**Product:** a small wheeled companion robot with a cat-ear head, for use indoors.

**Who needs it and why**
- People who would like a pet but can't keep one. Each robot is ordered by a single customer, with its own behaviour loaded before delivery.
- We expect to sell 5 a year.

**What it does**
- Drives about, turns on the spot and follows its owner by sight.
- Notices being stroked on the head, picked up or shaken.
- Is "fed" with a 13.56 MHz RFID tag held against its belly.
- Answers with two animated eyes, sound and movement.

**Targets**
- Size: at most 180 mm wide, 260 mm long and 280 mm high.
- Mass: at most 1 kg.
- Speed: 0.5 m/s on a level hard floor with fresh cells.
- Climbs a 5° ramp.
- Supply: 6 V, about 4 W on average, 1.7 hours on one set. Cells must be sold in any shop and be changed without tools.

**Handling and surroundings**
- Dry rooms up to 35 °C.
- Can be lifted by whatever the hand finds, with a jerk of twice its weight.
- Shaken by hand at up to 5 g.
- A foot may push one wheel sideways with 10 N.
- A finger may press the eyes or the camera with 20 N.

**Service**
- New firmware goes in over an ordinary USB lead, with the robot closed.
- Eyes and touch sensing can be reached without tools.

**Cost and making**
- Bought parts and material: under €150 a robot.
- The maker is a two-person model-making and electronics workshop.
- There is no money for moulds or dies, and one person assembles each robot with hand tools.

The designer's answer:

## What the brief loads

I size the ramp and lifting loads at the 1 kg limit. The robot should come out near 0.84 kg as drawn, and near 0.95 kg with the second cell set asked for below.

- **Ramp:** with rolling resistance taken as 3% of weight, 5° needs 9.81 × (0.087 + 0.03) = 1.15 N. On two 66 mm wheels that is 0.019 N m each.
- **Lifting:** twice the weight is 20 N.
- **Side push:** 10 N at the foot of one tyre.
- **Energy:** 4 W × 1.7 h = 6.8 Wh.

## Turning on the spot, within 180 mm

| Choice | Alternative | Why it loses |
|---|---|---|
| Two driven wheels and a caster | Four driven wheels | Four motors stall at 6 A. Even two sets of half-used AA cells, each taken as 5 V behind 1.15 Ω, could give that only at 5 − 3 × 1.15 = 1.55 V |
| Electronics on two storeys | Main board beside the cells | 70 + 62 mm, two 3 mm walls and 30 mm a side for wheel and gap make 198 mm |
| Head fixed on two posts | Motor in the neck | Adds a motor, a bearing and a flexing cable, though the whole robot already turns to face its owner |
| AA cells | AAA cells | With half of their 1.2 Ah lost to heavy drain, even two sets of four give only 2 × 0.6 Ah × 4.8 V = 5.8 Wh |

The belly, camera and tag reader put the weight ahead of the axle, so the caster goes under the nose, 114 mm in front. The cells sit over the axle to keep load on the driven wheels. At the rear the deck widens into a curved bumper. It reaches 43 mm behind the shell, so furniture meets the deck first.

## Hobby motors under a flat deck

The €150 aim settles the drive: "TT" gearmotors with push-on wheels, without encoders. Each is rated at 0.02 N m, just above the ramp's 0.019. At 200 rpm the robot runs 200/60 × π × 0.066 = 0.69 m/s unloaded.

At a stiff 6 V, two stalled motors would push with 2 × 0.078/0.033 = 4.7 N. I estimate that 3 N lifts the caster. The controller therefore spreads each change of speed over 0.5 s, and a full reversal takes 0.84 × 2 × 0.69/0.5 = 2.3 N, or 2.6 N with the second cell set asked for below. The 5° ramp adds 0.7 to 0.8 N, which uses up the margin, so a reversal there must be spread over more than 0.5 s; how much more is still to be worked out.

Each gearbox is clamped between two acrylic tabs that drop through the 3 mm deck and hang by their heads. A side push of 10 N pries the gearbox about its inboard top edge and loads the outboard tab with 10 × 44.2/20 = 22 N. Left straight, the deck's edge would give that tab only 0.8 mm of seat. It steps out to 52 mm from the centre line, which gives 2.3 mm and 11 mm² in all, so the pressure is 2 MPa. The tyre still clears the deck by 2 mm.

The output shaft is loaded harder. Just inside the gearbox wall it is only 4 mm across, with a section modulus of 6.3 mm³, so 10 N × 33 mm gives 52 MPa. Lifting by a tyre's edge with 20 N doubles that to 105 MPa. The usual acetal shaft breaks at about 60 MPa, which a kick of about 11 N on one tyre would reach. The gearmotors therefore have steel output shafts, which cost more but yield only at about 300 MPa. A wheel that is only pushed on could be pulled off, so each hub is drilled from outside and an M2 × 8 screw holds it to the shaft's end.

The one-inch caster needs 12 mm standoffs between its plate and the deck.

## Keeping the logic alive on tired cells

Four AA cells hold about 2.5 Ah × 6 V = 15 Wh at light drain. At 4 W, alkaline cells give about half their charge: 1.25 Ah × 4.8 V = 6 Wh, or 1.5 h. A second set of four, also changed by hand, must be added in parallel, each set behind its own diode: less about 0.4 V in the diodes, eight cells give at least 2 × 1.25 Ah × 4.4 V = 11 Wh, or 2.7 h, and any shop sells them. The model doesn't have this set yet, and it must be in before release. Its place, not behind the axle and within reach from the open back, its holder and its leads are still to be worked out. At 3.5 V, half-used cells still deliver 3.5 × 1.5/1.15 = 4.6 W, or 2 × 3.5 × 1.1/1.15 = 6.7 W from two sets that each lose about 0.4 V in the diode, and the logic takes up to 4 W. A supervisor therefore puts the motor bridges to sleep below 3.5 V, and the eyes stay on. Each motor also has a resettable fuse.

## A body loaded from behind and below

The shell is one print with 3 mm walls, open at the back and bottom. A 5 mm shelf divides it. Cells and power board lie below, the main board above. Cells come out by hand through the back, where the USB-C socket also faces.

Two units enter through these openings, wired on the bench:

- The **supply tray** carries cell holder and power board. It slides in from behind, raised over the shell's rear ledge, then drops and is screwed from below.
- The **module carrier** holds camera, buzzer and tag reader. It rises through the open bottom, then moves 10.5 mm forward so that the lens enters its window.

The reader stands upright in the belly, away from motors and cells. Its coil side is 24.5 mm behind the outer skin.

## A warm camera behind a small window

I estimate that the camera board warms its seats by 30 K, to 65 °C in a 35 °C room. PLA softens at about 50 °C, so carrier and clamp are ABS, good to about 80 °C. A solid stop stands right behind the lens. A 20 N push there bends the carrier's 16 × 9.3 mm spine with 20 × 33.6 N mm, or 2.9 MPa.

## A head that opens by hand

The cap lifts off two pairs of magnets. An ear's tip is 3.5 mm ahead of the nearer pair and 2 mm outside it, and the cap pivots on its back edge and the far pair. A lift by one ear therefore loads the nearer pair with 20 × 41.5/38 × 54/52 = 23 N. Magnets of 8 × 3 mm hold only about 12 N a pair and would drop the robot. These are 12 × 5 mm: with about 0.83 T over 113 mm², a pair should hold 0.83² × 113/2.51 = 31 N. Fingers under one side's edge, in line with the magnets, still tip the cap off with about 31 × 64/77.5 = 26 N. But 29 mm further back the cap tips about the far pair and its rest on the face, and 31 × 33/61 = 17 N opens it. A 20 N lift there would drop the robot. From 30 mm behind the face to the back, a rib on each side of the head must therefore fill the step under the cap's edge, so that fingers there lift the head instead. The model doesn't have these ribs yet, and they must be in before release. The touch sensor sits on a bracket of the head, under 2.2 mm of cap, so no wire ties the cap down. The displays drop into slots behind the face, and fingers in the cap keep them there.

The displays are backed by only about 1.2 mm along each side and 2 mm at the foot, so a hard poke could crack a bare one, and splinters could cut. A clear polycarbonate pane of 67 × 22 × 2 mm is therefore glued to the face over both eyes. It rests on the thick face beside each 27.7 mm slot. A 20 N press bends it by 20 × 27.7³/(48 × 2300 × 14.7) = 0.26 mm, and the display has 0.3 mm of play to give way.

## Materials and processes for five a year

| Pieces | Material | Process | What it asks of the shape |
|---|---|---|---|
| Shell | PLA | Printed on its open back | Shelf and roof rise as walls; the belly's crown, the roof's rear edge and small overhangs need sparse supports, which pull out through the openings |
| Top panel, crescent cover | PLA | Printed top face down | Fixings stand on the underside |
| Head, cap, neck posts, supply tray | PLA | Printed upright | Supports under cheeks, cap and tray wall |
| Module carrier, camera clamp | ABS | Printed flat | All carrier seats face one way |
| Deck, motor tabs | Acrylic, 3 mm | Laser-cut | Flat outlines that slot together |
| Eye pane | Polycarbonate, 2 mm | Sawn, corners filed | A flat plate without holes |
| Three circuit boards | FR4 | Etched, soldered | Screwed to bosses |

Moulds are ruled out. Laser cutting suits the 213 mm deck, which is all outline and holes. Bought parts include gearmotors, wheels, caster, cell holder, electronic modules, magnets and fasteners.

## Leads that never cross a joint

With the head fixed, no cable bends in use. Motor leads come up through slots in the deck. The nine-way link between the boards passes a 26 × 8 mm slot in the shelf, which clears its 19.9 × 4.5 mm plug. The head's five leads drop through a notch in the top panel. The battery plug has two ways and the switch plug three, so they can't be swapped.

## Putting it together, and getting back in

1. Drop the tabs into the deck, bolt in the gearmotors and fit the caster.
2. Fill the carrier and the head on the bench.
3. Fit carrier, USB socket, switch, crescent cover, posts and head to the empty shell.
4. Screw the shell to the deck from below.
5. Slide in the supply tray, then the main board, and plug in their leads.
6. Add top panel, wheels with their screws, cells and cap.

Cells and cap need no tool. Two screws free the top panel for access to the main board. The camera is the slow repair, because the shell must come off the deck.

## Check against the brief

| Target | Verdict |
|---|---|
| 180 × 260 × 280 mm | Met: 159 × 230 × 245 mm |
| 1 kg | Not shown: the parts estimate gives 0.84 kg as drawn, but about 0.95 kg with the second cell set, too near the limit for an estimate. That set, its leads and the head's ribs must be added up, and the robot weighed |
| 0.5 m/s | To be tested; 0.69 m/s unloaded |
| 5° ramp | To be tested; 0.019 of 0.02 N m at 1 kg, less on tired cells. How far the cells may run down and still climb it must be worked out |
| 6 V, 4 W, 1.7 h | 6 V met; 1.7 h missed on four alkaline cells, at about 1.5 h; power, and running time on eight, to be tested. Constant driving shortens the time |
| Shop cells, changed without tools | Met for the first set: AA, through the open back. Room for the second and the reach to it are to be tested |
| Turn on the spot, follow by sight | Turning met; following to be tested |
| Stroking, picking up, shaking and tag sensing | To be tested, above all the tag's range through the belly |
| Eyes, sound and movement | Provided; behaviour to be tested |
| Lift at twice its weight | Missed by the back of the cap's side edge, which opens at about 17 N until the head has its ribs. Other grips to be tested: by one ear, 23 N falls on a magnet pair good for about 31 N; by one tyre, the steel shaft is at 105 of about 300 MPa |
| 5 g shaking | To be tested; plugs hold by friction |
| 10 N side push | To be tested; steel shaft at 52 MPa, wheel held by a screw |
| 20 N finger push | To be tested at camera and eyes |
| 35 °C | To be tested at the camera seats |
| USB with the robot closed | Met for the controller: socket faces the open back. Not shown for the camera: its four-way lead has 5 V, ground and a serial line, but no boot line. Either an update through the controller or a lead with more ways must be worked out before release |
| Eyes and touch reached without tools | Met: the cap lifts off |
| €150 | Not shown: bought parts and material must be priced, including the steel-shaft gearmotors and the second cell set |
| No moulds or dies, hand tools | Met |

One other weak spot remains: the shell uses about 180 g of support plastic, by estimate. I accept that in exchange for a one-piece body.

design.py (build123d, millimetres) builds the pieces and their assembly, and ends with product, the parts list, where each made piece names the folder of its shop programs. Its other words: bodies: what moves as one, the first standing still; joins: how the copies of a body hold; joints: a tree, each at 0 in the pose drawn; couples: gears, screws, belts and cables; rolls: how it runs on the floor; cables: drawn only; order: each copy with the way it comes from, and how far; show: about six seconds of the product at work; along: threaded on before the wire is fixed; yearly: how many are made in a year; spec: the ratings, loads, sizes and flows of such a product; drives: what moves each axis; unit: two parts of one bought reducer or screw. Part 1 of 3:

FILE: design.py
"""Wheeled companion robot with a cat-ear head: a printed body on a two-wheel acrylic chassis.

The drive axle lies on y = 0, the robot looks toward -y, and its left is +x.
"""
import functools
import math
from bisect import bisect
from itertools import accumulate

from build123d import *


SIDES = (1, -1)  # left, right

# Screws: M3 ISO 7045, but wafer heads on the caster's standoffs and ISO 7046 under the cells; 2.2 tapping screws hold the boards
M3_HOLE, M3_HEAD_ROOM, M3_HEAD_H, WAFER_HEAD_H, M3_PITCH = 3.4, 6.4, 2.4, 0.8, 0.5
TAP_PILOT, TAP_HOLE, TAP_DEPTH, BOSS_D = 1.7, 2.6, 5.5, 7
INSERT_D, INSERT_L, DECK_SCREW_L, CASTER_SCREW_L = 4, 4, 8, 6
SUNK_HEAD_D, SUNK_SCREW_L = 5.5, 6
PLAY = 0.2  # each side, round printed pieces

# Drive wheels
TYRE_R, TYRE_W, TRACK, TYRE_SHOULDER = 33, 25.5, 133.5, 3
TREAD_DEPTH, TREAD_BLOCKS, TREAD_ROWS, TREAD_GROOVE = 1.1, 30, 6, 1.2
RIM_R, RIM_BED_R, RIM_BORE_R, RIM_FLANGE, RIM_BACK, SPOKES = 27, 25.5, 24, 1.5, -10.6, 5
RIM_GRIP = 0.08  # the bore is this much tighter than the shaft's flats
WHEEL_SCREW_D, WHEEL_SCREW_L, WHEEL_SCREW_PITCH = 2, 8, 0.4
HUB_SEAT, HUB_BORE, SHAFT_TAP_L = 3, 5, 6  # the screw's head bears on the hub this far outside the shaft's end
AXLE_Z = TYRE_R

# "TT" gearmotor, 1:48
GEARBOX_X, GEARBOX_W, GEARBOX_H, GEARBOX_WALL = 40.3, 18.8, 22.4, 1.2
GEARBOX_FRONT, NECK_END, NECK_W = -25.5, -37.5, 17.4
CAN_D, CAN_W, CAN_END, CAP_END, BUSH_END = 20, 15, -45.5, -51.5, -53.5
FIX_Y, FIX_PITCH = -20.5, 17.5
SHAFT_D, SHAFT_FLATS, SHAFT_L = 5.4, 3.6, 37
MODULE, BACKLASH = 0.5, 0.14
PINION_TEETH, CROWN_TEETH, FIRST_STAGE, LATER_STAGE = 8, 24, (9, 36), (15, 30)
GEAR_PIN_Y, GEAR_PIN_D, ROTOR_SHAFT_D = -MODULE * sum(FIRST_STAGE) / 2, 2, 2
TERMINAL_Y, TERMINAL_PITCH = -48.5, 12

# Deck and motor tabs, 3 mm acrylic
DECK_T, DECK_HALF, DECK_NOSE, DECK_CORNER_Y = 3, 50.5, -132, -121
BUMPER_Y, BUMPER_HALF, BUMPER_KNEE, DECK_TAIL = 45.5, 76, (55, 69), 81
DECK_Z = AXLE_Z + GEARBOX_H / 2
DECK_TOP = DECK_Z + DECK_T
TAB_W, TAB_L, TAB_HEAD_W, TAB_HEAD_H, TAB_PLAY = 12.4, 28, 17.4, 6, 0.2
INNER_HEAD_H = 3.5  # the inboard tabs end under the cell holder's base
TAB_SEAT_X, TAB_SEAT_L, TAB_SEAT_RUN = 52, 19, 3  # behind each tyre the deck reaches out under the outboard tab's head
TAB_X = (GEARBOX_X - GEARBOX_W / 2 - DECK_T, GEARBOX_X + GEARBOX_W / 2)  # the inboard face of each
NUT_WINDOW = (15, 9)  # room for a nut driver
LEAD_SLOT_AT, LEAD_SLOT = (19, -68.5), (13, 5)
SPARE_HOLE, TRAY_HOLES = M3_HOLE, [(-11, 0), (14.5, -32)]  # two of the chassis' holes take the supply tray's screws
SPARE_HOLES = [(7, 76.5), (47.5, 67.5), (59.5, 60.5), (24.5, 61), (55, 50), (43, 35.5), (41, 29.5), (34, 16), (11, 0), (34, 0),
               (14.5, -32), (46, -41), (46, -47), (46, -57), (46, -71), (38, -63), (20, -113.5), (27, -124.5), (6.5, -127)]
CENTRE_HOLES = (15, 0, -15)
TAIL_HOLE_Y, TAIL_HOLE_D, TAIL_SLOT_Y, TAIL_SLOT_L, SLOT_W = 48, 19, 67, 66, 3.5
WING_SLOT = ((38.5, 65.5), (64.5, 51))
WINDOW, WINDOW_PITCH, REAR_WINDOWS_AT, SIDE_WINDOWS_AT = (4.5, 8.5), 8, (34, 44), (40.5, -86.5)
CROSS_X, CROSS_ARMS = 22.5, ((7, 20), (14, 6.5))
SWITCH_WINDOW_Y, SWITCH_WINDOW = -29, (10, 15)

# One-inch swivel caster on brass standoffs
SWIVEL_Y, TRAIL, SWIVEL_TURN = -114, 14.5, 0
ROLLER_D, ROLLER_W, ROLLER_AXLE_D = 25, 13, 4
CASTER_PLATE, CASTER_HOLES, CASTER_SHEET = (36, 30), (29, 23), 1
STANDOFF_L, STANDOFF_AF = 12, 4.7
PLATE_TOP = DECK_Z - STANDOFF_L
FORK_TOP, FORK_R, FORK_HALF, RACE_R, BALL_D, KINGPIN_D = 27.6, 12.5, 8.2, 9, 3, 5

# Shell
SHELL_HALF, SHELL_BACK, SHELL_TOP, WALL, ROOF_T, TOP_EDGE_R = 49.5, 38, 181, 3, 5, 0.8
BELLY = [  # height, nose, half width, y of the widest place, fullness, y where it leaves the flat side
    (DECK_TOP, -126.5, SHELL_HALF, -114, 3.8, -104),
    (55, -126, 50, -105, 3.3, -90),
    (63, -128.5, 55, -93, 2.7, -62),
    (72, -136, 63, -82, 2.3, -30),
    (82, -145, 69, -75, 2.2, -17),
    (92, -148.5, 70, -72, 2.3, -14),
    (104, -144, 68, -69, 2.4, -15),
    (117, -135, 63, -66, 2.6, -22),
    (130, -126, 58.5, -63, 2.6, -34),
    (143, -118, 55, -63, 2.5, -44),
    (156, -110, 52, -66, 2.3, -52),
    (169, -103.5, 50, -72, 2.1, -56),
    (SHELL_TOP, -100.5, SHELL_HALF, -81, 2.1, -58)]
BAY_HALF = SHELL_HALF - WALL
ROOF_Z = SHELL_TOP - ROOF_T
FLOOR_T, LEDGE_Y = 4, 13
FLOOR_TOP = DECK_TOP + FLOOR_T
SHELF_Z, SHELF_T, COVE_R, COVE_END = 112.4, 5, 10, -10
SHELF_FRONT, SHELF_GAP = -74, 71  # ahead of this edge only two arms run on along the belly
SHELF_SLOT_AT, SHELF_SLOT = (41.5, -28), (26, 8)  # passes the link's plug and the USB plug
SHELF_TOP = SHELF_Z + SHELF_T
REAR_SCREW_AT, FRONT_SCREW_AT = (24.5, 21), (44.5, -118.5)
POCKET_D, POCKET_Z, POCKET_H = 4.4, 51.7, 5
FOOT_X = 37
LENS_Z, LENS_WINDOW = 146, 9
SOUND_D, SOUND_HOLES = 2, [(19.7, 142.5), (24, 145.7), (27, 141.3), (29.3, 144.3), (33.7, 139.3)]

# Covers on the shell's top
PANEL_FRONT, PANEL_T, PANEL_CORNER_R, NOTCH_R, NOTCH_BLEND = -51, 3, 6, 12.5, 4
CRESCENT_Y, CRESCENT_CHORD, CRESCENT_AXES, CRESCENT_T, CRESCENT_SEAT = -79, -77.5, (46.2, 18.2), 2.4, 2
LUG_X, LUG_Z, LUG_W, LUG_T, LUG_L = 30, 172, 8, 2, 8
RAIL_W, HOOK_Y, HOOK_L, HOOK_T, HOOK_TOE = 2, 5, 16, 4, 2.8
CRESCENT_LUG_Y = CRESCENT_CHORD - 2.5

# Neck, head and cap; the head's origin is the middle of its face
POST_X, POST_Y, POST_D, NECK_H, POST_SEAT = 15, -68, 14, 12, 1
HEAD_W, HEAD_H, HEAD_D, HEAD_WALL, FACE_Y = 86, 38, 58, 2, -90.5
HEAD_Z = SHELL_TOP + NECK_H + HEAD_H / 2
EYE_X, EYE_Z, EYE_WINDOW, FACE_SKIN, FACE_T = 16.5, 2.3, (25, 13.6), 1.2, 5.8
PANE_SIZE, PANE_T, PANE_CORNER_R = (67, 22), 2, 4  # reaches past the displays' channels, onto the thick face
CAP_W, CAP_R, CAP_RISE, CAP_T, CAP_EDGE_Z, CAP_FRONT = 92, 22.6, 1, 3.2, 5.4, -1.6
CAP_TOP, CAP_BACK_T, CAP_REST = CAP_RISE + CAP_R, 3.2, (4.4, 2.6)
CAP_TAB_X, CAP_TAB_W, CAP_TAB_Z, CAP_LIP, CAP_LIP_H = 20.5, 9, 17.5, 1.2, 10
EAR, EAR_Y, EAR_T = [(6, 23), (32, 21.5), (29.4, 24.4), (28.2, 33.4), (27.4, 33.4), (13, 25)], 10.5, 8
EAR_HOLLOW = [(16, 24.4), (27.6, 24.4), (26.8, 30.8)]
TOUCH_Y, TOUCH_D, TOUCH_DEPTH = 10.5, 17, 1
HEAD_FLOOR_Z, PILLAR_X, PILLAR_Y, PILLAR_D, PILLAR_TOP = -15.4, 26, 18, 15, 13
MAGNET_D, MAGNET_H = 12, 5  # each pair holds about 31 N; a lift by one ear loads it with 23 N
TOUCH_PAD, TOUCH_PAD_Y, TOUCH_GAP, TOUCH_SEAT = (11, 15, 1), 13.5, 0.3, (8, 12)
WIRE_HOLE_Y, WIRE_HOLE = 51, (15, 7)

# Cell holder for four IEC R6 (AA) cells; its origin is the middle of its base
HOLDER_X, HOLDER_SIZE, HOLDER_WALL = -15, (62.4, 58, 15.5), 1.5
CELL_PITCH, CELL_Z, CELL_D, CELL_L, EYELET_H = 15, 9.6, 14.3, 50.3, 0.5
HOLDER_BASE_T, HOLDER_MARK_D = 2.4, 8

# Supply tray: carries the cell holder and the power board in through the open back
TRAY_HALF, TRAY_BACK, TRAY_BAR_Y, TRAY_FRONT = BAY_HALF - 0.3, LEDGE_Y - 0.3, (-48, -31), -36
TRAY_WALL, TRAY_STAND_OFF, TRAY_LEAD_IN, TRAY_WINDOW = 3.2, 3, 3, (50, 20)

BOARD_T, BOARD_R = 1.6, 2
MAIN_SIZE, MAIN_Y, MAIN_Z = (70, 76), -44, SHELF_TOP + 2.5
MAIN_HOLES = [(s * 31, 34) for s in SIDES]
GUIDE_L, GUIDE_W, LIP_LAP = 14, 5, 2
CONTROLLER_AT, CONTROLLER_SIZE, CONTROLLER_ROWS, CONTROLLER_PINS, CONTROLLER_LIFT = (2, -12), (28.3, 51.5), 25.4, 15, 11
INERTIAL_AT, INERTIAL_SIZE, INERTIAL_ROW, INERTIAL_PINS = (-19, 25), (16, 21), 6.5, 8
HEADER_PITCH, PLUG_GRIP, SLEEVE_L = 2.54, 0.04, 4
POWER_SIZE, POWER_AT = (70, 38), (40, -12, 72)
POWER_HOLES = [(a * 31, b * 15) for a in SIDES for b in SIDES]
HEAD_BOARD_SIZE, HEAD_BOARD_Y, HEAD_BOARD_Z = (61, 14), 34, -10.5
HEAD_BOARD_HOLES = [(s * 26.5, 0) for s in SIDES]
PH, XH = (2, 3.9, 4.5, 6, 8), (2.5, 4.9, 5.8, 7, 9.8)  # JST series: pitch, end allowance, depth, height, mated height
SOCKETS = {  # board, series, ways, place, turn
    "battery": ("power", XH, 2, (-30.5, 5.5), 90),
    "switch": ("power", XH, 3, (-30.5, -4.5), 90),  # its middle way is empty
    "left motor": ("power", PH, 2, (31, 5), 90),
    "right motor": ("power", PH, 2, (31, -5), 90),
    "power link": ("power", PH, 9, (9, 15), 0),
    "main link": ("main", PH, 9, (-27, -19), 90),
    "buzzer": ("main", PH, 2, (-27, 5), 90),
    "head": ("main", PH, 5, (27, 15), 90),
    "reader": ("main", PH, 7, (27, -4), 90),
    "camera": ("main", PH, 4, (27, -22), 90),
    "neck": ("head", PH, 5, (4.5, 0), 0),
    "left eye": ("head", PH, 4, (EYE_X, 0), 0),
    "right eye": ("head", PH, 4, (-EYE_X, 0), 0),
    "touch": ("head", PH, 3, (-6.5, 0), 0)}

# Modules and their seats
DISPLAY_BOARD, DISPLAY_GLASS, DISPLAY_Z, MODULE_T = (27.3, 27.8), (26.7, 1.5, 19.3), 0.5, 1.2
CAMERA_Y, CAMERA_BOARD, CAMERA_TOP, CAMERA_CAN_T, LENS_L = -106, (27, 40.5), 8.5, 3, 13.5
CAMERA_ROW_X, CAMERA_LEAD_Z, CAMERA_LEAD_L = 11.4, -0.3, 16.5
CLAMP_X, CLAMP_Z, CLAMP_H, CLAMP_T = 19, 125, 8, 2
FOAM_W, FOAM_T = 14, 2.1  # 3 mm foam, squeezed by 30%
READER_Y, READER_Z, READER_SIZE = -124, 92, (60, 40)
READER_HOLES = [(-14.5, 17), (-14.5, -17), (22.5, 12.5), (22.5, -12.5)]
BUZZER_AT, BUZZER_D, BUZZER_H, BUZZER_RING = (24, -102, 142.5), 17, 7, 2
ROCKER_AT, ROCKER_CUTOUT, ROCKER_PANEL_T = (-28, 16, 102.5), (13.6, 8.6), 2
CHEEK_PITCH, CHEEK_T, CHEEK_L = 18.4, 2.4, 12
USB_AT, USB_BOARD, USB_HOLES, USB_CHANNEL = (31.5, 9, SHELF_Z - 1.4), (14, 28), 8, (11, 17)

# Module carrier: takes camera, buzzer and tag reader on the bench, and goes up through the open bottom and forward
CARRIER_BACK, CARRIER_T, CARRIER_SLIDE, SPINE_W, CARRIER_WINDOW = -92, 3, 10.5, 16, (24, 22)
FLANGE_HALF, FLANGE_FRONT, FLANGE_T, FLANGE_BEVEL, FLANGE_SCREW_AT = 44.5, -112, 4, 6, (40, -99)

CLAMP_Y = CAMERA_Y - FOAM_T
ON_BASE = (Align.CENTER, Align.CENTER, Align.MIN)
CUT = Mode.SUBTRACT


def block(xs, ys, zs, mode=Mode.ADD):
    """A box between two values on each axis."""
    with Locations(tuple(sum(v) / 2 for v in (xs, ys, zs))):
        Box(*(abs(b - a) for a, b in (xs, ys, zs)), mode=mode)


def rod(start, way, d, length, mode=Mode.ADD):
    """A cylinder from a point, along a direction."""
    with Locations(Plane(start, z_dir=way)):
        Cylinder(d / 2, length, align=ON_BASE, mode=mode)


def about(middle, size):
    return middle - size / 2, middle + size / 2


def both(points):
    """The points and their twins on the other side."""
    return [(s * x, *rest) for x, *rest in points for s in SIDES]


def across(y):
    """The sketch plane (x, z) at this y; it extrudes forward."""
    return Plane.XZ.offset(-y)


X, Y, Z = Vector(1, 0, 0), Vector(0, 1, 0), Vector(0, 0, 1)


# ---------------------------------------------------------------- shell and covers

def belly_section(z, nose, half, widest, fullness, crease, side, back):
    """One level of the shell: flat sides and back, and two mirrored curves that meet at the nose."""
    fine = []
    for k in range(200):
        s, c = math.sin(k * math.pi / 400), math.cos(k * math.pi / 400)
        r = (s ** fullness + c ** fullness) ** (-1 / fullness)
        fine.append(Vector(half * r * s, widest + (nose - widest) * r * c, z))
    fine += [Vector(side + (half - side) * math.cos(k * math.pi / 100), widest + (crease - widest) * k / 50, z) for k in range(51)]
    run = [0, *accumulate((b - a).length for a, b in zip(fine, fine[1:]))]
    spots = [(bisect(run, s := run[-1] * k / 16) - 1, s) for k in range(16)]
    points = [fine[i] + (fine[i + 1] - fine[i]) * ((s - run[i]) / (run[i + 1] - run[i])) for i, s in spots] + fine[-1:]
    left, right = (Edge.make_spline([(s * p.X, p.Y, z) for p in points][::s], parameters=list(range(17))) for s in SIDES)
    corners = [(side, crease, z), (side, back, z), (-side, back, z), (-side, crease, z)]
    return Wire([left, *(Edge.make_line(a, b) for a, b in zip(corners, corners[1:])), right])


@functools.cache
def belly(wall=0):
    """The shell's outer body or, with a wall, the room in it, which runs out at the back, top and bottom."""
    sections = []
    for k, (z, nose, half, widest, fullness, crease) in enumerate(BELLY):
        under, over = BELLY[max(k - 1, 0)], BELLY[min(k + 1, len(BELLY) - 1)]
        front, flank = (wall * math.hypot(1, (over[i] - under[i]) / (over[0] - under[0])) for i in (1, 2))
        past = bool(wall) * ((k == len(BELLY) - 1) - (k == 0))
        sections.append(belly_section(z + past, nose + front, half - flank, widest, fullness, crease, SHELL_HALF - wall, SHELL_BACK + wall))
    faces = Solid.make_loft(sections).faces()
    flat = [min(f.bounding_box().size) < 0.01 for f in faces]
    return Solid(Shell([Face(Wire(f.edges())) if plane else f for f, plane in zip(faces, flat)])).fix()


def crescent_outline(inset):
    with BuildSketch() as outline:
        with Locations((0, CRESCENT_Y)):
            Ellipse(*(a - inset for a in CRESCENT_AXES))
        with Locations((0, CRESCENT_CHORD - inset)):
            Rectangle(2 * SHELL_HALF, 40, align=(Align.CENTER, Align.MIN), mode=CUT)
    return outline.sketch


def make_shell():
    wide, ahead, behind = 80, -160, SHELL_BACK + 10  # beyond the skin
    rocker_x, rocker_y, rocker_z = ROCKER_AT
    with BuildPart() as room:
        add(belly(WALL))
        # roof, open behind the neck, with rails and lugs for the two covers
        with BuildSketch(Plane.XY.offset(ROOF_Z)):
            with Locations((0, PANEL_FRONT + PANEL_CORNER_R)):
                Rectangle(2 * wide, 100, align=(Align.CENTER, Align.MAX))
            with Locations((0, PANEL_FRONT)):
                RectangleRounded(2 * BAY_HALF, 40, PANEL_CORNER_R, align=(Align.CENTER, Align.MIN), mode=CUT)
        extrude(amount=2 * ROOF_T, mode=CUT)
        with BuildSketch(Plane.XY.offset(SHELL_TOP - PANEL_T)):
            for s in SIDES:
                rail = [(BAY_HALF + 1, 22), (BAY_HALF - RAIL_W, 18), (BAY_HALF - RAIL_W, PANEL_FRONT - 1), (BAY_HALF + 1, PANEL_FRONT - 1)]
                Polygon(*[(s * x, y) for x, y in rail][::s], align=None)
        extrude(amount=-WALL, mode=CUT)
        for s in SIDES:
            block(about(s * LUG_X, LUG_W), (PANEL_FRONT - LUG_L, PANEL_FRONT), (LUG_Z - LUG_W / 2, ROOF_Z + 1), CUT)
        block(about(0, 2 * LUG_W), (CRESCENT_LUG_Y, CRESCENT_LUG_Y + LUG_T), (LUG_Z - LUG_W / 2, ROOF_Z + 1), CUT)
        # shelf, coved into the flat walls
        with BuildSketch(Plane.XY.offset(SHELF_Z)):
            with Locations((0, behind)):
                Rectangle(2 * wide, behind - ahead, align=(Align.CENTER, Align.MAX))
            with Locations((0, SHELF_FRONT)):
                RectangleRounded(SHELF_GAP, behind - ahead, 2, align=(Align.CENTER, Align.MAX), mode=CUT)
            with Locations(SHELF_SLOT_AT):
                SlotOverall(*SHELF_SLOT, rotation=90, mode=CUT)
        extrude(amount=SHELF_T, mode=CUT)
        with BuildSketch(across(behind)):
            with Locations((0, SHELF_Z + SHELF_T / 2)):
                Rectangle(2 * SHELL_HALF, SHELF_T + 2 * COVE_R)
                with GridLocations(1, SHELF_T + 4 * COVE_R, 1, 2):
                    RectangleRounded(2 * BAY_HALF, 4 * COVE_R, COVE_R, mode=CUT)
        extrude(amount=behind - COVE_END, mode=CUT)
        # ledge, and the two front feet
        block((-wide, wide), (LEDGE_Y, behind), (DECK_Z, FLOOR_TOP), CUT)
        for s in SIDES:
            block((s * FOOT_X, s * wide), (ahead, FRONT_SCREW_AT[1] + BOSS_D), (DECK_Z, POCKET_Z + POCKET_H + 2), CUT)
        # bosses and side guides for the main board
        for x, y in MAIN_HOLES:
            rod((x, MAIN_Y + y, MAIN_Z), -Z, BOSS_D, SHELF_T, CUT)
        guide_top, guide_end, edge = MAIN_Z + BOARD_T + 2.5, SHELF_FRONT + GUIDE_L, MAIN_SIZE[0] / 2
        for s in SIDES:
            with BuildSketch(Plane.YZ.offset(s * (edge - LIP_LAP))):
                Polygon((SHELF_FRONT, SHELF_Z), (guide_end + guide_top - SHELF_Z, SHELF_Z), (guide_end, guide_top), (SHELF_FRONT, guide_top), align=None)
            extrude(amount=s * GUIDE_W, mode=CUT)
        block(about(0, 2 * edge + 3 * PLAY), (SHELF_FRONT - 1, guide_end + GUIDE_L), (MAIN_Z, MAIN_Z + BOARD_T + 1.5 * PLAY))
        # two wedges under the shelf's arms centre and stop the carrier's flange
        with BuildSketch(Plane.XY.offset(SHELF_Z - FLANGE_T)):
            tip_x, tip_y = FLANGE_HALF - FLANGE_BEVEL, FLANGE_FRONT - PLAY
            Polygon((tip_x, ahead), (wide, ahead), (wide, tip_y + wide - tip_x), (tip_x, tip_y), align=None)
            mirror(about=Plane.YZ)
        extrude(amount=FLANGE_T + 1, mode=CUT)
        # the switch's plate, braced by two cheeks
        plate_back, plate_foot = rocker_y - ROCKER_PANEL_T, rocker_z - ROCKER_CUTOUT[1] / 2 - CHEEK_T
        block(about(rocker_x, CHEEK_PITCH + CHEEK_T), (plate_back, rocker_y), (plate_foot, SHELF_TOP), CUT)
        for s in SIDES:
            with BuildSketch(Plane.YZ.offset(rocker_x + s * CHEEK_PITCH / 2)):
                Polygon((plate_back, plate_foot), (plate_back, SHELF_TOP), (plate_back - CHEEK_L, SHELF_TOP), (plate_back - CHEEK_L, SHELF_Z), (plate_back - 3, plate_foot), align=None)
            extrude(amount=CHEEK_T / 2, both=True, mode=CUT)
        # the USB board's pad, and a channel that takes the plug's leverage
        usb_x, usb_y, usb_z = USB_AT
        channel_y, channel_z = (usb_y + USB_CHANNEL[0], usb_y + USB_CHANNEL[1]), usb_z - BOARD_T - 1.5 * PLAY
        block(about(usb_x, USB_BOARD[0]), (usb_y - 3, channel_y[1]), (usb_z, SHELF_TOP), CUT)
        block(about(usb_x, USB_BOARD[0] + 2 * CHEEK_T), channel_y, (channel_z - 2, SHELF_TOP), CUT)
        block(about(usb_x, USB_BOARD[0] + 3 * PLAY), channel_y, (channel_z, usb_z))
        block(about(usb_x, USB_BOARD[0] - 2 * LIP_LAP), channel_y, (channel_z - 3, usb_z))

    with BuildPart() as shell:
        add(belly())
        fillet(shell.faces().sort_by(Axis.Z)[-1].edges().sort_by(Axis.Y)[:-1], TOP_EDGE_R)
        add(room.part, mode=CUT)
        # camera window and sound holes
        with BuildSketch(across(CAMERA_Y - 1)):
            with Locations((0, LENS_Z)):
                Rectangle(LENS_WINDOW, LENS_WINDOW)
            with Locations(both(SOUND_HOLES)):
                Circle(SOUND_D / 2)
        extrude(amount=20, mode=CUT)
        # seats in the roof
        extrude(Pos(Z=SHELL_TOP) * crescent_outline(-PLAY), -CRESCENT_SEAT, mode=CUT)
        extrude(Pos(Z=SHELL_TOP) * crescent_outline(CRESCENT_CHORD - CRESCENT_LUG_Y), -ROOF_T, mode=CUT)
        for s in SIDES:
            rod((s * POST_X, POST_Y, SHELL_TOP), -Z, POST_D + 2 * PLAY, POST_SEAT, CUT)
            rod((s * POST_X, POST_Y, SHELL_TOP), -Z, INSERT_D, ROOF_T, CUT)
        # screws to the deck, and room for the heads of the caster's screws
        for x, y in CASTER_SCREWS_AT:
            block(about(x, M3_HEAD_ROOM), about(y, 2 * M3_HEAD_ROOM), (DECK_Z, DECK_TOP + WAFER_HEAD_H + PLAY), CUT)
        for x, y in both([REAR_SCREW_AT]):
            rod((x, y, DECK_TOP), Z, INSERT_D, FLOOR_T, CUT)
        for x, y in both([FRONT_SCREW_AT]):
            rod((x, y, DECK_TOP), Z, TAP_PILOT, POCKET_Z - DECK_TOP, CUT)
            rod((x, y, POCKET_Z), Z, POCKET_D, POCKET_H, CUT)
        # pilot holes, the carrier's inserts and the switch's cutout
        for place in [*MAIN_SCREWS, *USB_SCREWS, *PANEL_SCREWS]:
            rod(place.position, -Plane(place).z_dir, TAP_PILOT, TAP_DEPTH + BOARD_T, CUT)
        for x, y in both([FLANGE_SCREW_AT]):
            rod((x, y, SHELF_Z), Z, INSERT_D, SHELF_T, CUT)
        rod(CRESCENT_SCREW.position, -Y, TAP_HOLE, LUG_T, CUT)
        block(about(rocker_x, ROCKER_CUTOUT[0]), about(rocker_y, 3 * ROCKER_PANEL_T), about(rocker_z, ROCKER_CUTOUT[1]), CUT)
    return shell.part


def make_top_panel():
    """Its origin is the middle of its upper front edge."""
    length, half = SHELL_BACK - PANEL_FRONT, BAY_HALF - PLAY
    screw_z = LUG_Z - SHELL_TOP
    with BuildPart() as panel:
        with BuildSketch() as outline:
            Rectangle(2 * half, length, align=(Align.CENTER, Align.MIN))
            fillet(outline.vertices().group_by(Axis.Y)[0], PANEL_CORNER_R + PLAY)
            with Locations((0, 1)):
                Circle(NOTCH_R, mode=CUT)
            fillet(outline.vertices().group_by(Axis.Y)[0].filter_by_position(Axis.X, -NOTCH_R, NOTCH_R), NOTCH_BLEND)
        extrude(amount=-PANEL_T)
        hook_x, hook_y, toe_z = BAY_HALF - RAIL_W - 2 * PLAY, about(HOOK_Y - PANEL_FRONT, HOOK_L), -PANEL_T - WALL - 2 * PLAY
        for s in SIDES:  # screw tabs in front, and hooks under the rails, so that the robot can be lifted by the panel
            block(about(s * LUG_X, LUG_W + 4), (0, LUG_T), (screw_z - LUG_W / 2, -PANEL_T))
            rod((s * LUG_X, 0, screw_z), Y, TAP_HOLE, LUG_T, CUT)
            block((s * (hook_x - HOOK_T), s * hook_x), hook_y, (toe_z - HOOK_TOE, -PANEL_T))
            block((s * hook_x, s * (hook_x + RAIL_W)), hook_y, (toe_z - HOOK_TOE, toe_z))
    return panel.part


def make_crescent():
    """Its underside lies on z = 0."""
    screw_z = LUG_Z - SHELL_TOP + CRESCENT_SEAT
    with BuildPart() as cover:
        extrude(crescent_outline(0), CRESCENT_T)
        block(about(0, LUG_W), (CRESCENT_LUG_Y - LUG_L, CRESCENT_LUG_Y), (screw_z - LUG_W / 2, 0))
        rod((0, CRESCENT_LUG_Y, screw_z), -Y, TAP_PILOT, TAP_DEPTH, CUT)
    return cover.part


def make_module_carrier():
    """About the robot's origin; all its seats stand forward from its flat back."""
    front, flange_z = CARRIER_BACK - CARRIER_T, SHELF_Z - FLANGE_T
    camera_back, camera_top = CAMERA_Y + MODULE_T, LENS_Z + CAMERA_TOP
    camera_foot, clamp_top, cheek_x = camera_top - CAMERA_BOARD[1], CLAMP_Z + CLAMP_H / 2, CLAMP_X + CLAMP_H / 2
    buzzer_x, _, buzzer_z = BUZZER_AT
    cup_r = BUZZER_D / 2 + PLAY + BUZZER_RING
    (right_x, right_z), (left_x, left_z) = ((x + way * BOSS_D / 2, READER_Z + z - BOSS_D / 2) for (x, z), way in zip(READER_HOLES[1::2], (-1, 1)))
    with BuildPart() as carrier:
        with BuildSketch(across(CARRIER_BACK)):
            Polygon((right_x, right_z), (left_x, left_z - 1), (left_x, flange_z), (buzzer_x + cup_r, flange_z), (buzzer_x + cup_r, buzzer_z), (buzzer_x, camera_top),
                    (-SPINE_W / 2, camera_top), (-SPINE_W / 2, clamp_top), (-cheek_x, clamp_top), (-cheek_x, flange_z), (right_x, flange_z), align=None)
            with Locations(((right_x + left_x) / 2, READER_Z)):
                RectangleRounded(*CARRIER_WINDOW, 3, mode=CUT)
        extrude(amount=CARRIER_T)
        # flange, screwed up against the shelf's arms
        with BuildSketch(Plane.XY.offset(flange_z)) as flange:
            with Locations((0, CARRIER_BACK)):
                Rectangle(2 * FLANGE_HALF, CARRIER_BACK - FLANGE_FRONT, align=(Align.CENTER, Align.MAX))
            chamfer(flange.vertices().group_by(Axis.Y)[0], FLANGE_BEVEL)
            with Locations(both([FLANGE_SCREW_AT])):
                Circle(M3_HOLE / 2, mode=CUT)
        extrude(amount=FLANGE_T)
        # the camera stands on a sill between two cheeks, and lies on a pad at its foot and on a stop right behind the lens
        block(about(0, 2 * cheek_x), (CLAMP_Y, front), (SHELF_Z, camera_foot))
        for s in SIDES:
            block((s * (CAMERA_BOARD[0] / 2 + 1.5 * PLAY), s * cheek_x), (CLAMP_Y, front), (SHELF_Z, clamp_top))
        block(about(0, SPINE_W), (camera_back + CAMERA_CAN_T + 0.5, front), (SHELF_Z, camera_top))
        block(about(0, SPINE_W), (camera_back, front), (SHELF_Z, camera_foot + 3.5))
        block(about(0, SPINE_W), (camera_back, front), (LENS_Z - CAMERA_TOP, camera_top))
        # cup for the buzzer, with a slot for its lead
        with BuildSketch(across(CARRIER_BACK)):
            with Locations((buzzer_x, buzzer_z)):
                Circle(cup_r)
        extrude(amount=CARRIER_T + BUZZER_H - 2)
        rod((buzzer_x, front, buzzer_z), -Y, BUZZER_D + 2 * PLAY, BUZZER_H, CUT)
        with BuildSketch(across(CARRIER_BACK)):
            with Locations((buzzer_x, buzzer_z)):
                SlotOverall(14, 6)
        extrude(amount=CARRIER_T, mode=CUT)
        # posts for the tag reader, and pilot holes
        for x, z in READER_HOLES:
            rod((x, CARRIER_BACK, READER_Z + z), -Y, BOSS_D, CARRIER_BACK - READER_Y - BOARD_T)
        for place in [*READER_SCREWS, *CLAMP_SCREWS]:
            rod(place.position, Y, TAP_PILOT, TAP_DEPTH + CLAMP_T, CUT)
    return carrier.part


def make_supply_tray():
    """Its underside lies on z = 0, and its top is level with the ledge."""
    board_x, board_y, board_z = Vector(POWER_AT) - Z * DECK_TOP
    holder_edge, wall_x = HOLDER_X + HOLDER_SIZE[0] / 2, TRAY_HALF - TRAY_WALL
    bar_front, bar_back = TRAY_BAR_Y
    board_back, board_top = board_y + POWER_SIZE[0] / 2, board_z + POWER_SIZE[1] / 2
    with BuildPart() as tray:
        with BuildSketch():
            Polygon((-TRAY_HALF, TRAY_BACK), (-TRAY_HALF, TRAY_FRONT + TRAY_LEAD_IN), (TRAY_LEAD_IN - TRAY_HALF, TRAY_FRONT), (bar_front - TRAY_FRONT, TRAY_FRONT), (0, bar_front),
                    (TRAY_HALF, bar_front), (TRAY_HALF, TRAY_BACK), (board_x, TRAY_BACK), (board_x, bar_back), (holder_edge + BOSS_D, bar_back),
                    (holder_edge, bar_back + BOSS_D), (holder_edge, TRAY_BACK), align=None)
            with Locations((-TAB_X[0] - DECK_T / 2, FIX_Y)):
                RectangleRounded(DECK_T + 2, TAB_HEAD_W + 2, 1, mode=CUT)
            with Locations([*TRAY_HOLES, *[(place.position.X, place.position.Y) for place in HOLDER_SCREWS]]):
                Circle(INSERT_D / 2, mode=CUT)
        extrude(amount=FLOOR_T)
        # the wall behind the power board reaches back over the ledge
        with BuildSketch(Plane.YZ.offset(wall_x)):
            over = FLOOR_T + 2 * PLAY
            Polygon((bar_front, 0), (TRAY_BACK, 0), (TRAY_BACK, over), (board_back, over), (board_back, board_top), (bar_front, board_top), align=None)
            with Locations((board_y, board_z)):
                SlotOverall(*TRAY_WINDOW, mode=CUT)
        extrude(amount=TRAY_WALL)
        chamfer(tray.edges().filter_by(Axis.Z).group_by(Axis.X)[-1].sort_by(Axis.Y)[0], 1)
        for u, v in POWER_HOLES:
            rod((board_x, board_y + u, board_z + v), X, BOSS_D, TRAY_STAND_OFF)
            rod((board_x, board_y + u, board_z + v), X, TAP_PILOT, TRAY_STAND_OFF + TRAY_WALL, CUT)
    return tray.part


def make_camera_clamp():
    """A bar across the front of the camera board, under the lens."""
    with BuildPart() as clamp:
        with BuildSketch():
            SlotCenterToCenter(2 * CLAMP_X, CLAMP_H)
            with Locations(both([(CLAMP_X, 0)])):
                Circle(TAP_HOLE / 2, mode=CUT)
        extrude(amount=CLAMP_T)
    return clamp.part


# ---------------------------------------------------------------- neck and head

def make_eye_pane():
    """A clear plate over both eyes; its back is y = 0."""
    with BuildPart() as pane:
        with BuildSketch(across(0)):
            RectangleRounded(*PANE_SIZE, PANE_CORNER_R)
        extrude(amount=PANE_T)
    return pane.part


def make_neck_post():
    with BuildPart() as post:
        Cylinder(POST_D / 2, NECK_H + 2 * POST_SEAT, align=ON_BASE)
        chamfer(post.edges().filter_by(GeomType.CIRCLE), 0.4)
        Hole(M3_HOLE / 2)
    return post.part


def make_head():
    bottom, top = -HEAD_H / 2, HEAD_H / 2
    post_y = POST_Y - FACE_Y
    board_w, board_h = DISPLAY_BOARD
    board_z = DISPLAY_Z - board_h / 2
    with BuildPart() as head:
        with BuildSketch(across(HEAD_D)):
            SlotOverall(HEAD_W, HEAD_H)
        extrude(amount=HEAD_D)
        fillet(head.faces().filter_by(Axis.Y).edges(), 1)
        with BuildSketch(across(HEAD_D - HEAD_WALL)):
            SlotOverall(HEAD_W - 2 * HEAD_WALL, HEAD_H - 2 * HEAD_WALL)
            with Locations((0, HEAD_FLOOR_Z)):  # thick floor over the neck
                Rectangle(HEAD_W, HEAD_H, align=(Align.CENTER, Align.MAX), mode=CUT)
        extrude(amount=HEAD_D - HEAD_WALL - FACE_T, mode=CUT)
        # open on top behind the face; the cap laps the sides and continues the back
        block(about(0, CAP_W), (FACE_T, HEAD_D), (CAP_EDGE_Z + 3, top), CUT)
        block(about(0, CAP_W), (HEAD_D - CAP_BACK_T - 2 * PLAY, HEAD_D), (CAP_EDGE_Z - PLAY, top), CUT)
        with BuildSketch(across(FACE_T)):
            with Locations(both([(EYE_X, EYE_Z)])):
                Rectangle(*EYE_WINDOW)
        extrude(amount=FACE_T, mode=CUT)
        for s in SIDES:  # channels for the displays, seats for the neck, pillars for the cap's magnets
            block(about(s * EYE_X, board_w + 2 * PLAY), (FACE_SKIN, FACE_SKIN + DISPLAY_GLASS[1] + MODULE_T + 1.5 * PLAY), (board_z, top), CUT)
            block(about(s * EYE_X, EYE_WINDOW[0]), (FACE_SKIN, FACE_T), (board_z + 2, top), CUT)
            rod((s * POST_X, post_y, bottom), Z, POST_D + 2 * PLAY, POST_SEAT, CUT)
            rod((s * POST_X, post_y, bottom), Z, M3_HOLE, 5, CUT)
            rod((s * PILLAR_X, PILLAR_Y, PILLAR_TOP), -Z, PILLAR_D, PILLAR_TOP - HEAD_FLOOR_Z)
            rod((s * PILLAR_X, PILLAR_Y, PILLAR_TOP), -Z, MAGNET_D + PLAY, MAGNET_H, CUT)
        for x, y in HEAD_BOARD_HOLES:
            rod((x, HEAD_BOARD_Y + y, HEAD_BOARD_Z), -Z, BOSS_D, HEAD_BOARD_Z - HEAD_FLOOR_Z)
            rod((x, HEAD_BOARD_Y + y, HEAD_BOARD_Z), -Z, TAP_PILOT, TAP_DEPTH, CUT)
        # a bracket holds the touch sensor just under the cap, so that no wire goes to the cap
        (seat_w, seat_l), seat_z = TOUCH_SEAT, CAP_TOP - CAP_T - TOUCH_GAP - TOUCH_PAD[2]
        with BuildSketch(Plane.YZ):
            Polygon((FACE_T, seat_z - seat_l - 3), (FACE_T + seat_l, seat_z - 3), (FACE_T + seat_l, seat_z), (FACE_T, seat_z), align=None)
        extrude(amount=seat_w / 2 - PLAY, both=True)
        block(about(0, seat_w), about(TOUCH_PAD_Y, 3), (seat_z - 1.4, seat_z), CUT)
        with BuildSketch(Plane.XY.offset(bottom)):
            with Locations((0, WIRE_HOLE_Y)):
                SlotOverall(*WIRE_HOLE)
        extrude(amount=HEAD_FLOOR_Z - bottom, mode=CUT)
    return head.part


def make_cap():
    """About the head's origin."""
    roof = CAP_TOP - CAP_T
    with BuildPart() as cap:
        with BuildSketch(across(HEAD_D)):
            with Locations((0, CAP_RISE)):
                SlotOverall(CAP_W, 2 * CAP_R)
        extrude(amount=HEAD_D - CAP_FRONT)
        chamfer(cap.faces().sort_by(Axis.Y)[-1].edges(), 2.8)
        fillet(cap.faces().sort_by(Axis.Y)[0].edges(), 2.2)
        block(about(0, 2 * CAP_W), (2 * CAP_FRONT, HEAD_D), (-HEAD_H, CAP_EDGE_Z), CUT)
        with BuildSketch(across(HEAD_D - CAP_BACK_T)):
            with Locations((0, roof - HEAD_H / 2)):
                SlotOverall(HEAD_W + PLAY, HEAD_H)
        extrude(amount=2 * HEAD_D, mode=CUT)
        # two tabs and two side lips hang over the face's rim
        for s in SIDES:
            block(about(s * CAP_TAB_X, CAP_TAB_W), (CAP_FRONT, -PLAY), (CAP_TAB_Z, roof + 0.7))
        with BuildSketch(across(-PLAY)):
            with Locations((0, roof - HEAD_H / 2)):
                SlotOverall(HEAD_W + 1, HEAD_H + 1)
                SlotOverall(HEAD_W - 2 * CAP_LIP, HEAD_H - 2 * CAP_LIP, mode=CUT)
            with Locations((0, CAP_EDGE_Z)):
                Rectangle(CAP_W, CAP_LIP_H, align=(Align.CENTER, Align.MIN), mode=Mode.INTERSECT)
        extrude(amount=-PLAY - CAP_FRONT)
        # ears, hollowed in front, and the place to stroke between them
        with BuildSketch(across(EAR_Y + EAR_T)):
            Polygon(*EAR, align=None)
            mirror(about=Plane.YZ)
        extrude(amount=EAR_T)
        with BuildSketch(across(EAR_Y + 1.2)):
            Polygon(*EAR_HOLLOW, align=None)
            mirror(about=Plane.YZ)
        extrude(amount=1.2, mode=CUT)
        rod((0, TOUCH_Y, CAP_TOP - TOUCH_DEPTH), Z, TOUCH_D, 2, CUT)
        block(about(0, CAP_REST[0]), (1, 1 + CAP_REST[1]), (HEAD_H / 2, roof + 1))  # rests on the face, between the displays
        for s in SIDES:  # bosses for the magnets, and fingers that keep the displays down
            rod((s * PILLAR_X, PILLAR_Y, PILLAR_TOP), Z, PILLAR_D, roof + 0.5 - PILLAR_TOP)
            rod((s * PILLAR_X, PILLAR_Y, PILLAR_TOP), Z, MAGNET_D + PLAY, MAGNET_H, CUT)
            block(about(s * EYE_X, 16), (FACE_SKIN + 0.6, FACE_T), (DISPLAY_Z + DISPLAY_BOARD[1] / 2 + 2 * PLAY, roof + 1))
    return cap.part


# ---------------------------------------------------------------- deck

def make_deck():
    knee_x, knee_y = BUMPER_KNEE
    with BuildPart() as deck:
        with BuildSketch() as plate:
            with BuildLine():
                ThreePointArc((-DECK_HALF, DECK_CORNER_Y), (0, DECK_NOSE), (DECK_HALF, DECK_CORNER_Y))
                tail = ThreePointArc((-knee_x, knee_y), (0, DECK_TAIL), BUMPER_KNEE)
                for s, end in zip(SIDES, (1, 0)):
                    TangentArc((s * knee_x, knee_y), (s * BUMPER_HALF, BUMPER_Y), tangent=(tail % end) * s)
                    Polyline((s * BUMPER_HALF, BUMPER_Y), (s * DECK_HALF, BUMPER_Y), (s * DECK_HALF, DECK_CORNER_Y))
            make_face()
            fillet(plate.vertices().group_by(Axis.Y)[0], 4)
            fillet(plate.vertices().filter_by_position(Axis.Y, BUMPER_Y - 0.1, BUMPER_Y + 0.1), 1.5)
            for s in SIDES:
                with Locations((s * DECK_HALF, FIX_Y)):
                    Trapezoid(TAB_SEAT_L + 2 * TAB_SEAT_RUN, TAB_SEAT_X - DECK_HALF, math.degrees(math.atan2(TAB_SEAT_X - DECK_HALF, TAB_SEAT_RUN)),
                              rotation=-s * 90, align=(Align.CENTER, Align.MIN))
            # slots and notches for the motor tabs, windows for their upper nuts, slots for the motor leads
            with Locations(both([(x + DECK_T / 2, FIX_Y) for x in TAB_X])):
                Rectangle(DECK_T + 2 * TAB_PLAY, TAB_W + TAB_PLAY, mode=CUT)
            with Locations(both([(TAB_X[0] + 1 - NUT_WINDOW[0] / 2, FIX_Y)])):
                RectangleRounded(*NUT_WINDOW, 1, mode=CUT)
            with Locations(both([LEAD_SLOT_AT])):
                SlotOverall(*LEAD_SLOT, mode=CUT)
            with Locations([*CASTER_SCREWS_AT, *both([REAR_SCREW_AT])]):
                Circle(M3_HOLE / 2, mode=CUT)
            with Locations(both([FRONT_SCREW_AT])):
                Circle(TAP_HOLE / 2, mode=CUT)
            # the chassis' spare holes, windows and slots
            with Locations([*both(SPARE_HOLES), *[(0, y) for y in CENTRE_HOLES]]):
                Circle(SPARE_HOLE / 2, mode=CUT)
            with Locations((0, TAIL_HOLE_Y)):
                Circle(TAIL_HOLE_D / 2, mode=CUT)
            with Locations((0, TAIL_SLOT_Y)):
                SlotOverall(TAIL_SLOT_L, SLOT_W, mode=CUT)
            for s in SIDES:
                inner, outer = (Vector(s * x, y) for x, y in WING_SLOT)
                SlotCenterPoint((inner + outer) / 2, outer, SLOT_W, mode=CUT)
            with Locations(both([REAR_WINDOWS_AT])), GridLocations(WINDOW_PITCH, 1, 3, 1):
                RectangleRounded(*WINDOW, 0.5, mode=CUT)
            with Locations(both([SIDE_WINDOWS_AT])), GridLocations(1, WINDOW_PITCH, 1, 3):
                RectangleRounded(*WINDOW, 0.5, rotation=90, mode=CUT)
            with Locations(both([(CROSS_X, 0)])):
                for arm in CROSS_ARMS:
                    RectangleRounded(*arm, 0.5, mode=CUT)
            with Locations((0, SWITCH_WINDOW_Y)):
                RectangleRounded(*SWITCH_WINDOW, 0.5, mode=CUT)
        extrude(amount=DECK_T)
    return deck.part


def make_motor_tab(head_h=TAB_HEAD_H):
    """Its origin lies between the shoulders that rest on the deck."""
    with BuildPart() as tab:
        with BuildSketch() as outline:
            Rectangle(TAB_W, TAB_L, align=(Align.CENTER, Align.MAX))
            Rectangle(TAB_HEAD_W, head_h, align=(Align.CENTER, Align.MIN))
            levels = outline.vertices().group_by(Axis.Y)
            fillet(levels[0] + levels[-1], 1.5)
            with Locations((0, AXLE_Z - DECK_TOP)), GridLocations(1, FIX_PITCH, 1, 2):
                Circle(M3_HOLE / 2, mode=CUT)
        extrude(amount=DECK_T)
    return tab.part


def make_inner_motor_tab():
    return make_motor_tab(INNER_HEAD_H)


# ---------------------------------------------------------------- gearmotor: the output shaft is its z axis, the motor lies toward -y

def gear_outline(teeth, turn=0):
    """One tooth points along +y, turned on by so many pitches; each involute flank is three chords"""
    pitch = MODULE * teeth / 2
    base, root, tip = pitch * math.cos(math.radians(20)), pitch - 1.25 * MODULE, pitch + 0.85 * MODULE
    involute = lambda r: math.tan(a := math.acos(min(base / r, 1))) - a
    flank = [(r, (math.pi * MODULE - BACKLASH) / (4 * pitch) + involute(pitch) - involute(r)) for r in (root, (root + pitch) / 2, pitch, tip)]
    tooth = [(r, -a) for r, a in flank] + flank[::-1]
    middles = [math.pi / 2 + (k + turn) * math.tau / teeth for k in range(teeth)]
    with BuildSketch() as outline:
        Polygon(*[(r * math.cos(m + a), r * math.sin(m + a)) for m in middles for r, a in tooth], align=None)
    return outline.sketch


def flatted(d, flats):
    """A circle with two flats."""
    with BuildSketch() as outline:
        Circle(d / 2)
        Rectangle(2 * d, flats, mode=Mode.INTERSECT)
    return outline.sketch


def make_gearbox():
    """The outboard half of the housing, split on z = 0."""
    half, depth = GEARBOX_H / 2, GEARBOX_W / 2
    with BuildPart() as case:
        with BuildSketch() as outline:
            with Locations((0, half)):
                Rectangle(GEARBOX_H, half - GEARBOX_FRONT, align=(Align.CENTER, Align.MAX))
            fillet(outline.vertices().group_by(Axis.Y)[-1], 4)
        extrude(amount=depth)
        extrude(across(GEARBOX_FRONT) * flatted(GEARBOX_H - 0.4, NECK_W), GEARBOX_FRONT - NECK_END)
        extrude(across(GEARBOX_FRONT) * flatted(CAN_D, CAN_W), GEARBOX_FRONT - NECK_END, mode=CUT)
        block(about(0, 5), (half, half + 5), (0, 1.3))  # nose lug
        rod((0, half + 2.6, 0), Z, 2.6, 2, CUT)
        block(about(0, 4.6), (-34, -31), (NECK_W / 2, NECK_W / 2 + 2))  # hook
        with BuildSketch():
            with Locations((0, -2.5)):
                RectangleRounded(GEARBOX_H - 2 * GEARBOX_WALL, 25, 3)
            with Locations((0, GEAR_PIN_Y)):
                Circle(8.6)
            with Locations((0, FIX_Y)):
                Rectangle(8, 7.6)
        extrude(amount=depth - GEARBOX_WALL, mode=CUT)
        rod((0, FIX_Y, 0), -Y, 6.2, 6, CUT)
        rod((0, 0, 0), Z, SHAFT_D + 0.1, depth, CUT)
        rod((0, GEAR_PIN_Y, 0), Z, GEAR_PIN_D, depth - 0.3, CUT)
        for s in SIDES:
            rod((s * FIX_PITCH / 2, FIX_Y, 0), Z, 3.2, depth, CUT)
        split(bisect_by=Plane.XY)
    return case.part


def make_gearbox_cover():
    with BuildPart() as cover:
        add(mirror(make_gearbox(), about=Plane.XY, mode=Mode.PRIVATE))
        rod((0, GEAR_PIN_Y, -GEARBOX_W / 2), -Z, 4, 1.5)  # locating pip
    return cover.part


def make_motor_can():
    """Size 130; its two magnets are drawn as part of the wall"""
    with BuildPart() as can:
        extrude(across(GEARBOX_FRONT) * flatted(CAN_D, CAN_W), GEARBOX_FRONT - CAN_END)
        rod((0, GEARBOX_FRONT, 0), Y, 6, 1.6)
        rod((0, GEARBOX_FRONT - 0.6, 0), -Y, 13.6, 20, CUT)
        extrude(across(CAN_END + 5) * flatted(CAN_D - 1.2, CAN_W - 1.2), 5, mode=CUT)
        rod((0, FIX_Y, 0), -Y, ROTOR_SHAFT_D + 0.06, 10, CUT)
    return can.part


def make_motor_end_cap():
    with BuildPart() as cap:
        extrude(across(CAN_END) * flatted(CAN_D, CAN_W), CAN_END - CAP_END)
        fillet(cap.faces().sort_by(Axis.Y)[0].edges(), 1)
        rod((0, CAP_END, 0), -Y, 9.6, CAP_END - BUSH_END)
        rod((0, CAN_END, 0), -Y, 9, 4.2, CUT)
        rod((0, CAN_END, 0), -Y, ROTOR_SHAFT_D + 0.06, 10, CUT)
        for s in SIDES:  # notches in the rim, and the brushes' terminals
            block((s * (CAN_D / 2 - 1), s * CAN_D), (CAP_END, CAP_END + 2.5), about(0, 2.4), CUT)
            block(about(s * TERMINAL_PITCH / 2, 1.6), about(TERMINAL_Y, 2), (-CAN_W / 2 - 1.5, -CAN_W / 2))
    return cap.part

def make_motor_rotor():
    """Shaft, three wound poles and commutator as one body"""
    with BuildPart() as rotor:
        rod((0, BUSH_END - 0.5, 0), Y, ROTOR_SHAFT_D, GEAR_PIN_Y - 4.5 - BUSH_END + 0.5)
        with BuildSketch(across(-29)):
            Circle(6.4)
            with PolarLocations(5.5, 3):
                Rectangle(4, 1.6, mode=CUT)
        extrude(amount=10)
        rod((0, GEARBOX_FRONT - 0.7, 0), -Y, 4, 23.4)
        rod((0, -27, 0), -Y, 10, 14)
    return rotor.part


def make_motor_pinion():
    with BuildPart() as pinion:
        extrude(across(GEAR_PIN_Y - 4.5) * gear_outline(PINION_TEETH), 4)
        rod((0, GEAR_PIN_Y, 0), -Y, ROTOR_SHAFT_D, 10, CUT)
    return pinion.part


def make_gear_pin():
    with BuildPart() as pin:
        Cylinder(GEAR_PIN_D / 2, GEARBOX_W - 0.6)
    return pin.part


def make_crown_gear():
    pitch = MODULE * CROWN_TEETH / 2
    with BuildPart() as gear:
        extrude(Pos(Z=-8.1) * gear_outline(FIRST_STAGE[0]), 4.1)
        rod((0, 0, -4), Z, 2 * pitch + 1.2, 1.35)
        with PolarLocations(pitch + 0.1, CROWN_TEETH, start_angle=180 / CROWN_TEETH), Locations((0, 0, -2.65)):
            with Locations(Rot(X=90)):
                Wedge(1, 1, 0.85, 0, 0.32, 1, 0.53, align=(Align.CENTER, Align.MIN, Align.CENTER))
        rod((0, 0, -4), Z, 4, 6.8)
        Hole(GEAR_PIN_D / 2 + 0.03)
    return gear.part


def make_second_gear():
    """Runs free on the output shaft."""
    with BuildPart() as gear:
        extrude(Pos(Z=-8.1) * gear_outline(FIRST_STAGE[1], 0.5), 3.3)
        extrude(Pos(Z=-4.8) * gear_outline(LATER_STAGE[0]), 10)
        Hole(2.03)
    return gear.part


def make_third_gear():
    with BuildPart() as gear:
        extrude(Pos(Z=2.9) * gear_outline(LATER_STAGE[1]), 2)
        extrude(Pos(Z=4.9) * gear_outline(LATER_STAGE[0]), 3.2)
        Hole(GEAR_PIN_D / 2 + 0.03)
    return gear.part


def make_output_shaft():
    inside = GEARBOX_W / 2 - GEARBOX_WALL
    with BuildPart() as shaft:
        Cylinder(SHAFT_D / 2, SHAFT_L)
        chamfer(shaft.edges().filter_by(GeomType.CIRCLE), 0.4)
        for s in SIDES:
            for t in SIDES:
                block(about(0, SHAFT_L), (t * SHAFT_FLATS / 2, t * SHAFT_D), (s * (GEARBOX_W / 2 + 0.6), s * SHAFT_L), CUT)
        Cylinder(SHAFT_D, 2 * inside, mode=CUT)
        Cylinder(2, 2 * inside)
        extrude(Pos(Z=5.3) * gear_outline(LATER_STAGE[1], 0.5), 2.8)
        rod((0, 0, SHAFT_L / 2), -Z, WHEEL_SCREW_D, SHAFT_TAP_L, CUT)  # tapped for the wheel's screw
    return shaft.part


# ---------------------------------------------------------------- wheels: z points outward from the tyre's middle

def make_rim():
    face = TYRE_W / 2
    hub_end = GEARBOX_X + GEARBOX_W / 2 + 1.2 - TRACK / 2
    with BuildPart() as rim:
        with BuildSketch(Plane.XY.offset(face - 4.5)) as star:
            with PolarLocations(0, SPOKES, start_angle=180):
                Polygon((0, -8), (RIM_BORE_R - 0.6, -2.8), (RIM_BORE_R - 0.6, 2.8), (0, 8), align=None)
            fillet([v for v in star.vertices() if math.hypot(v.X, v.Y) < 15], 3.5)
        extrude(amount=3)
        fillet(rim.faces().sort_by(Axis.Z)[-1].edges(), 0.9)
        with BuildSketch(Plane.XZ):
            Polygon((RIM_BORE_R, RIM_BACK), (RIM_R, RIM_BACK), (RIM_R, RIM_BACK + RIM_FLANGE), (RIM_BED_R, RIM_BACK + RIM_FLANGE),
                    (RIM_BED_R, face - RIM_FLANGE), (RIM_R, face - RIM_FLANGE), (RIM_R, face - 0.4), (RIM_R - 0.4, face), (RIM_BORE_R + 0.5, face),
                    (RIM_BORE_R, face - 2.5), (RIM_BORE_R - 2, face - 3), (RIM_BORE_R - 2, face - 5), (RIM_BORE_R, face - 6), align=None)
        revolve(axis=Axis.Z)
        with BuildSketch(Plane.XY.offset(face - 4.5)):
            with PolarLocations(14, SPOKES, start_angle=180):
                Rectangle(20, 1.2)
            Circle(9)
        extrude(amount=-6)
        with Locations((0, 0, face - 6.5)):
            Cone(6, 8, 5, align=ON_BASE, mode=CUT)
        rod((0, 0, hub_end), Z, 9.4, face - 3 - hub_end)
        fillet(rim.faces().filter_by(Axis.Z).filter_by_position(Axis.Z, face - 3.1, face - 2.9).edges(), 1)
        extrude(Pos(Z=hub_end) * flatted(SHAFT_D, SHAFT_FLATS - RIM_GRIP), GEARBOX_X + SHAFT_L / 2 - TRACK / 2 - hub_end, mode=CUT)
        seat = GEARBOX_X + SHAFT_L / 2 + HUB_SEAT - TRACK / 2
        rod((0, 0, seat), Z, HUB_BORE, TYRE_W, CUT)
        rod((0, 0, seat), -Z, WHEEL_SCREW_D + 2 * PLAY, HUB_SEAT + 1, CUT)
    return rim.part


def make_tyre():
    """Hollow rubber on a foam ring, drawn solid"""
    half, row = TYRE_W / 2, TYRE_W / TREAD_ROWS
    wave = (-1.2, 0, 1.2, 0.6, -0.8, -0.4, 0.8)  # the cross grooves zigzag
    with BuildPart() as tyre:
        with BuildSketch(Plane.XZ):
            with BuildLine():
                Polyline((TYRE_R - TYRE_SHOULDER - 0.5, half), (RIM_R, half), (RIM_R, half - RIM_FLANGE), (RIM_BED_R, half - RIM_FLANGE), (RIM_BED_R, RIM_BACK + RIM_FLANGE),
                         (RIM_R, RIM_BACK + RIM_FLANGE), (RIM_R, -half), (TYRE_R - TYRE_SHOULDER - 0.5, -half))
                crown = ThreePointArc((TYRE_R - 0.6, TYRE_SHOULDER - half), (TYRE_R, 0), (TYRE_R - 0.6, half - TYRE_SHOULDER))
                for s, end in zip(SIDES, (1, 0)):
                    TangentArc(crown @ end, (TYRE_R - TYRE_SHOULDER - 0.5, s * half), tangent=(crown % end) * s)
            make_face()
            with Locations((TYRE_R, 0)), GridLocations(1, row - 0.3, 1, TREAD_ROWS - 1):
                Rectangle(2 * TREAD_DEPTH, TREAD_GROOVE, mode=CUT)
        revolve(axis=Axis.Z)
        with BuildPart(mode=Mode.PRIVATE) as groove:
            with BuildSketch(Plane.YZ.offset(TYRE_R - TREAD_DEPTH - 0.1)):
                line = [(w, k * row - half) for k, w in enumerate(wave)]
                Polygon(*[(w + 0.8, z) for w, z in line], *[(w - 0.8, z) for w, z in line[::-1]], align=None)
            extrude(amount=2)
        with PolarLocations(0, TREAD_BLOCKS, start_angle=180 / TREAD_BLOCKS):
            add(groove.part, mode=CUT)
    return tyre.part
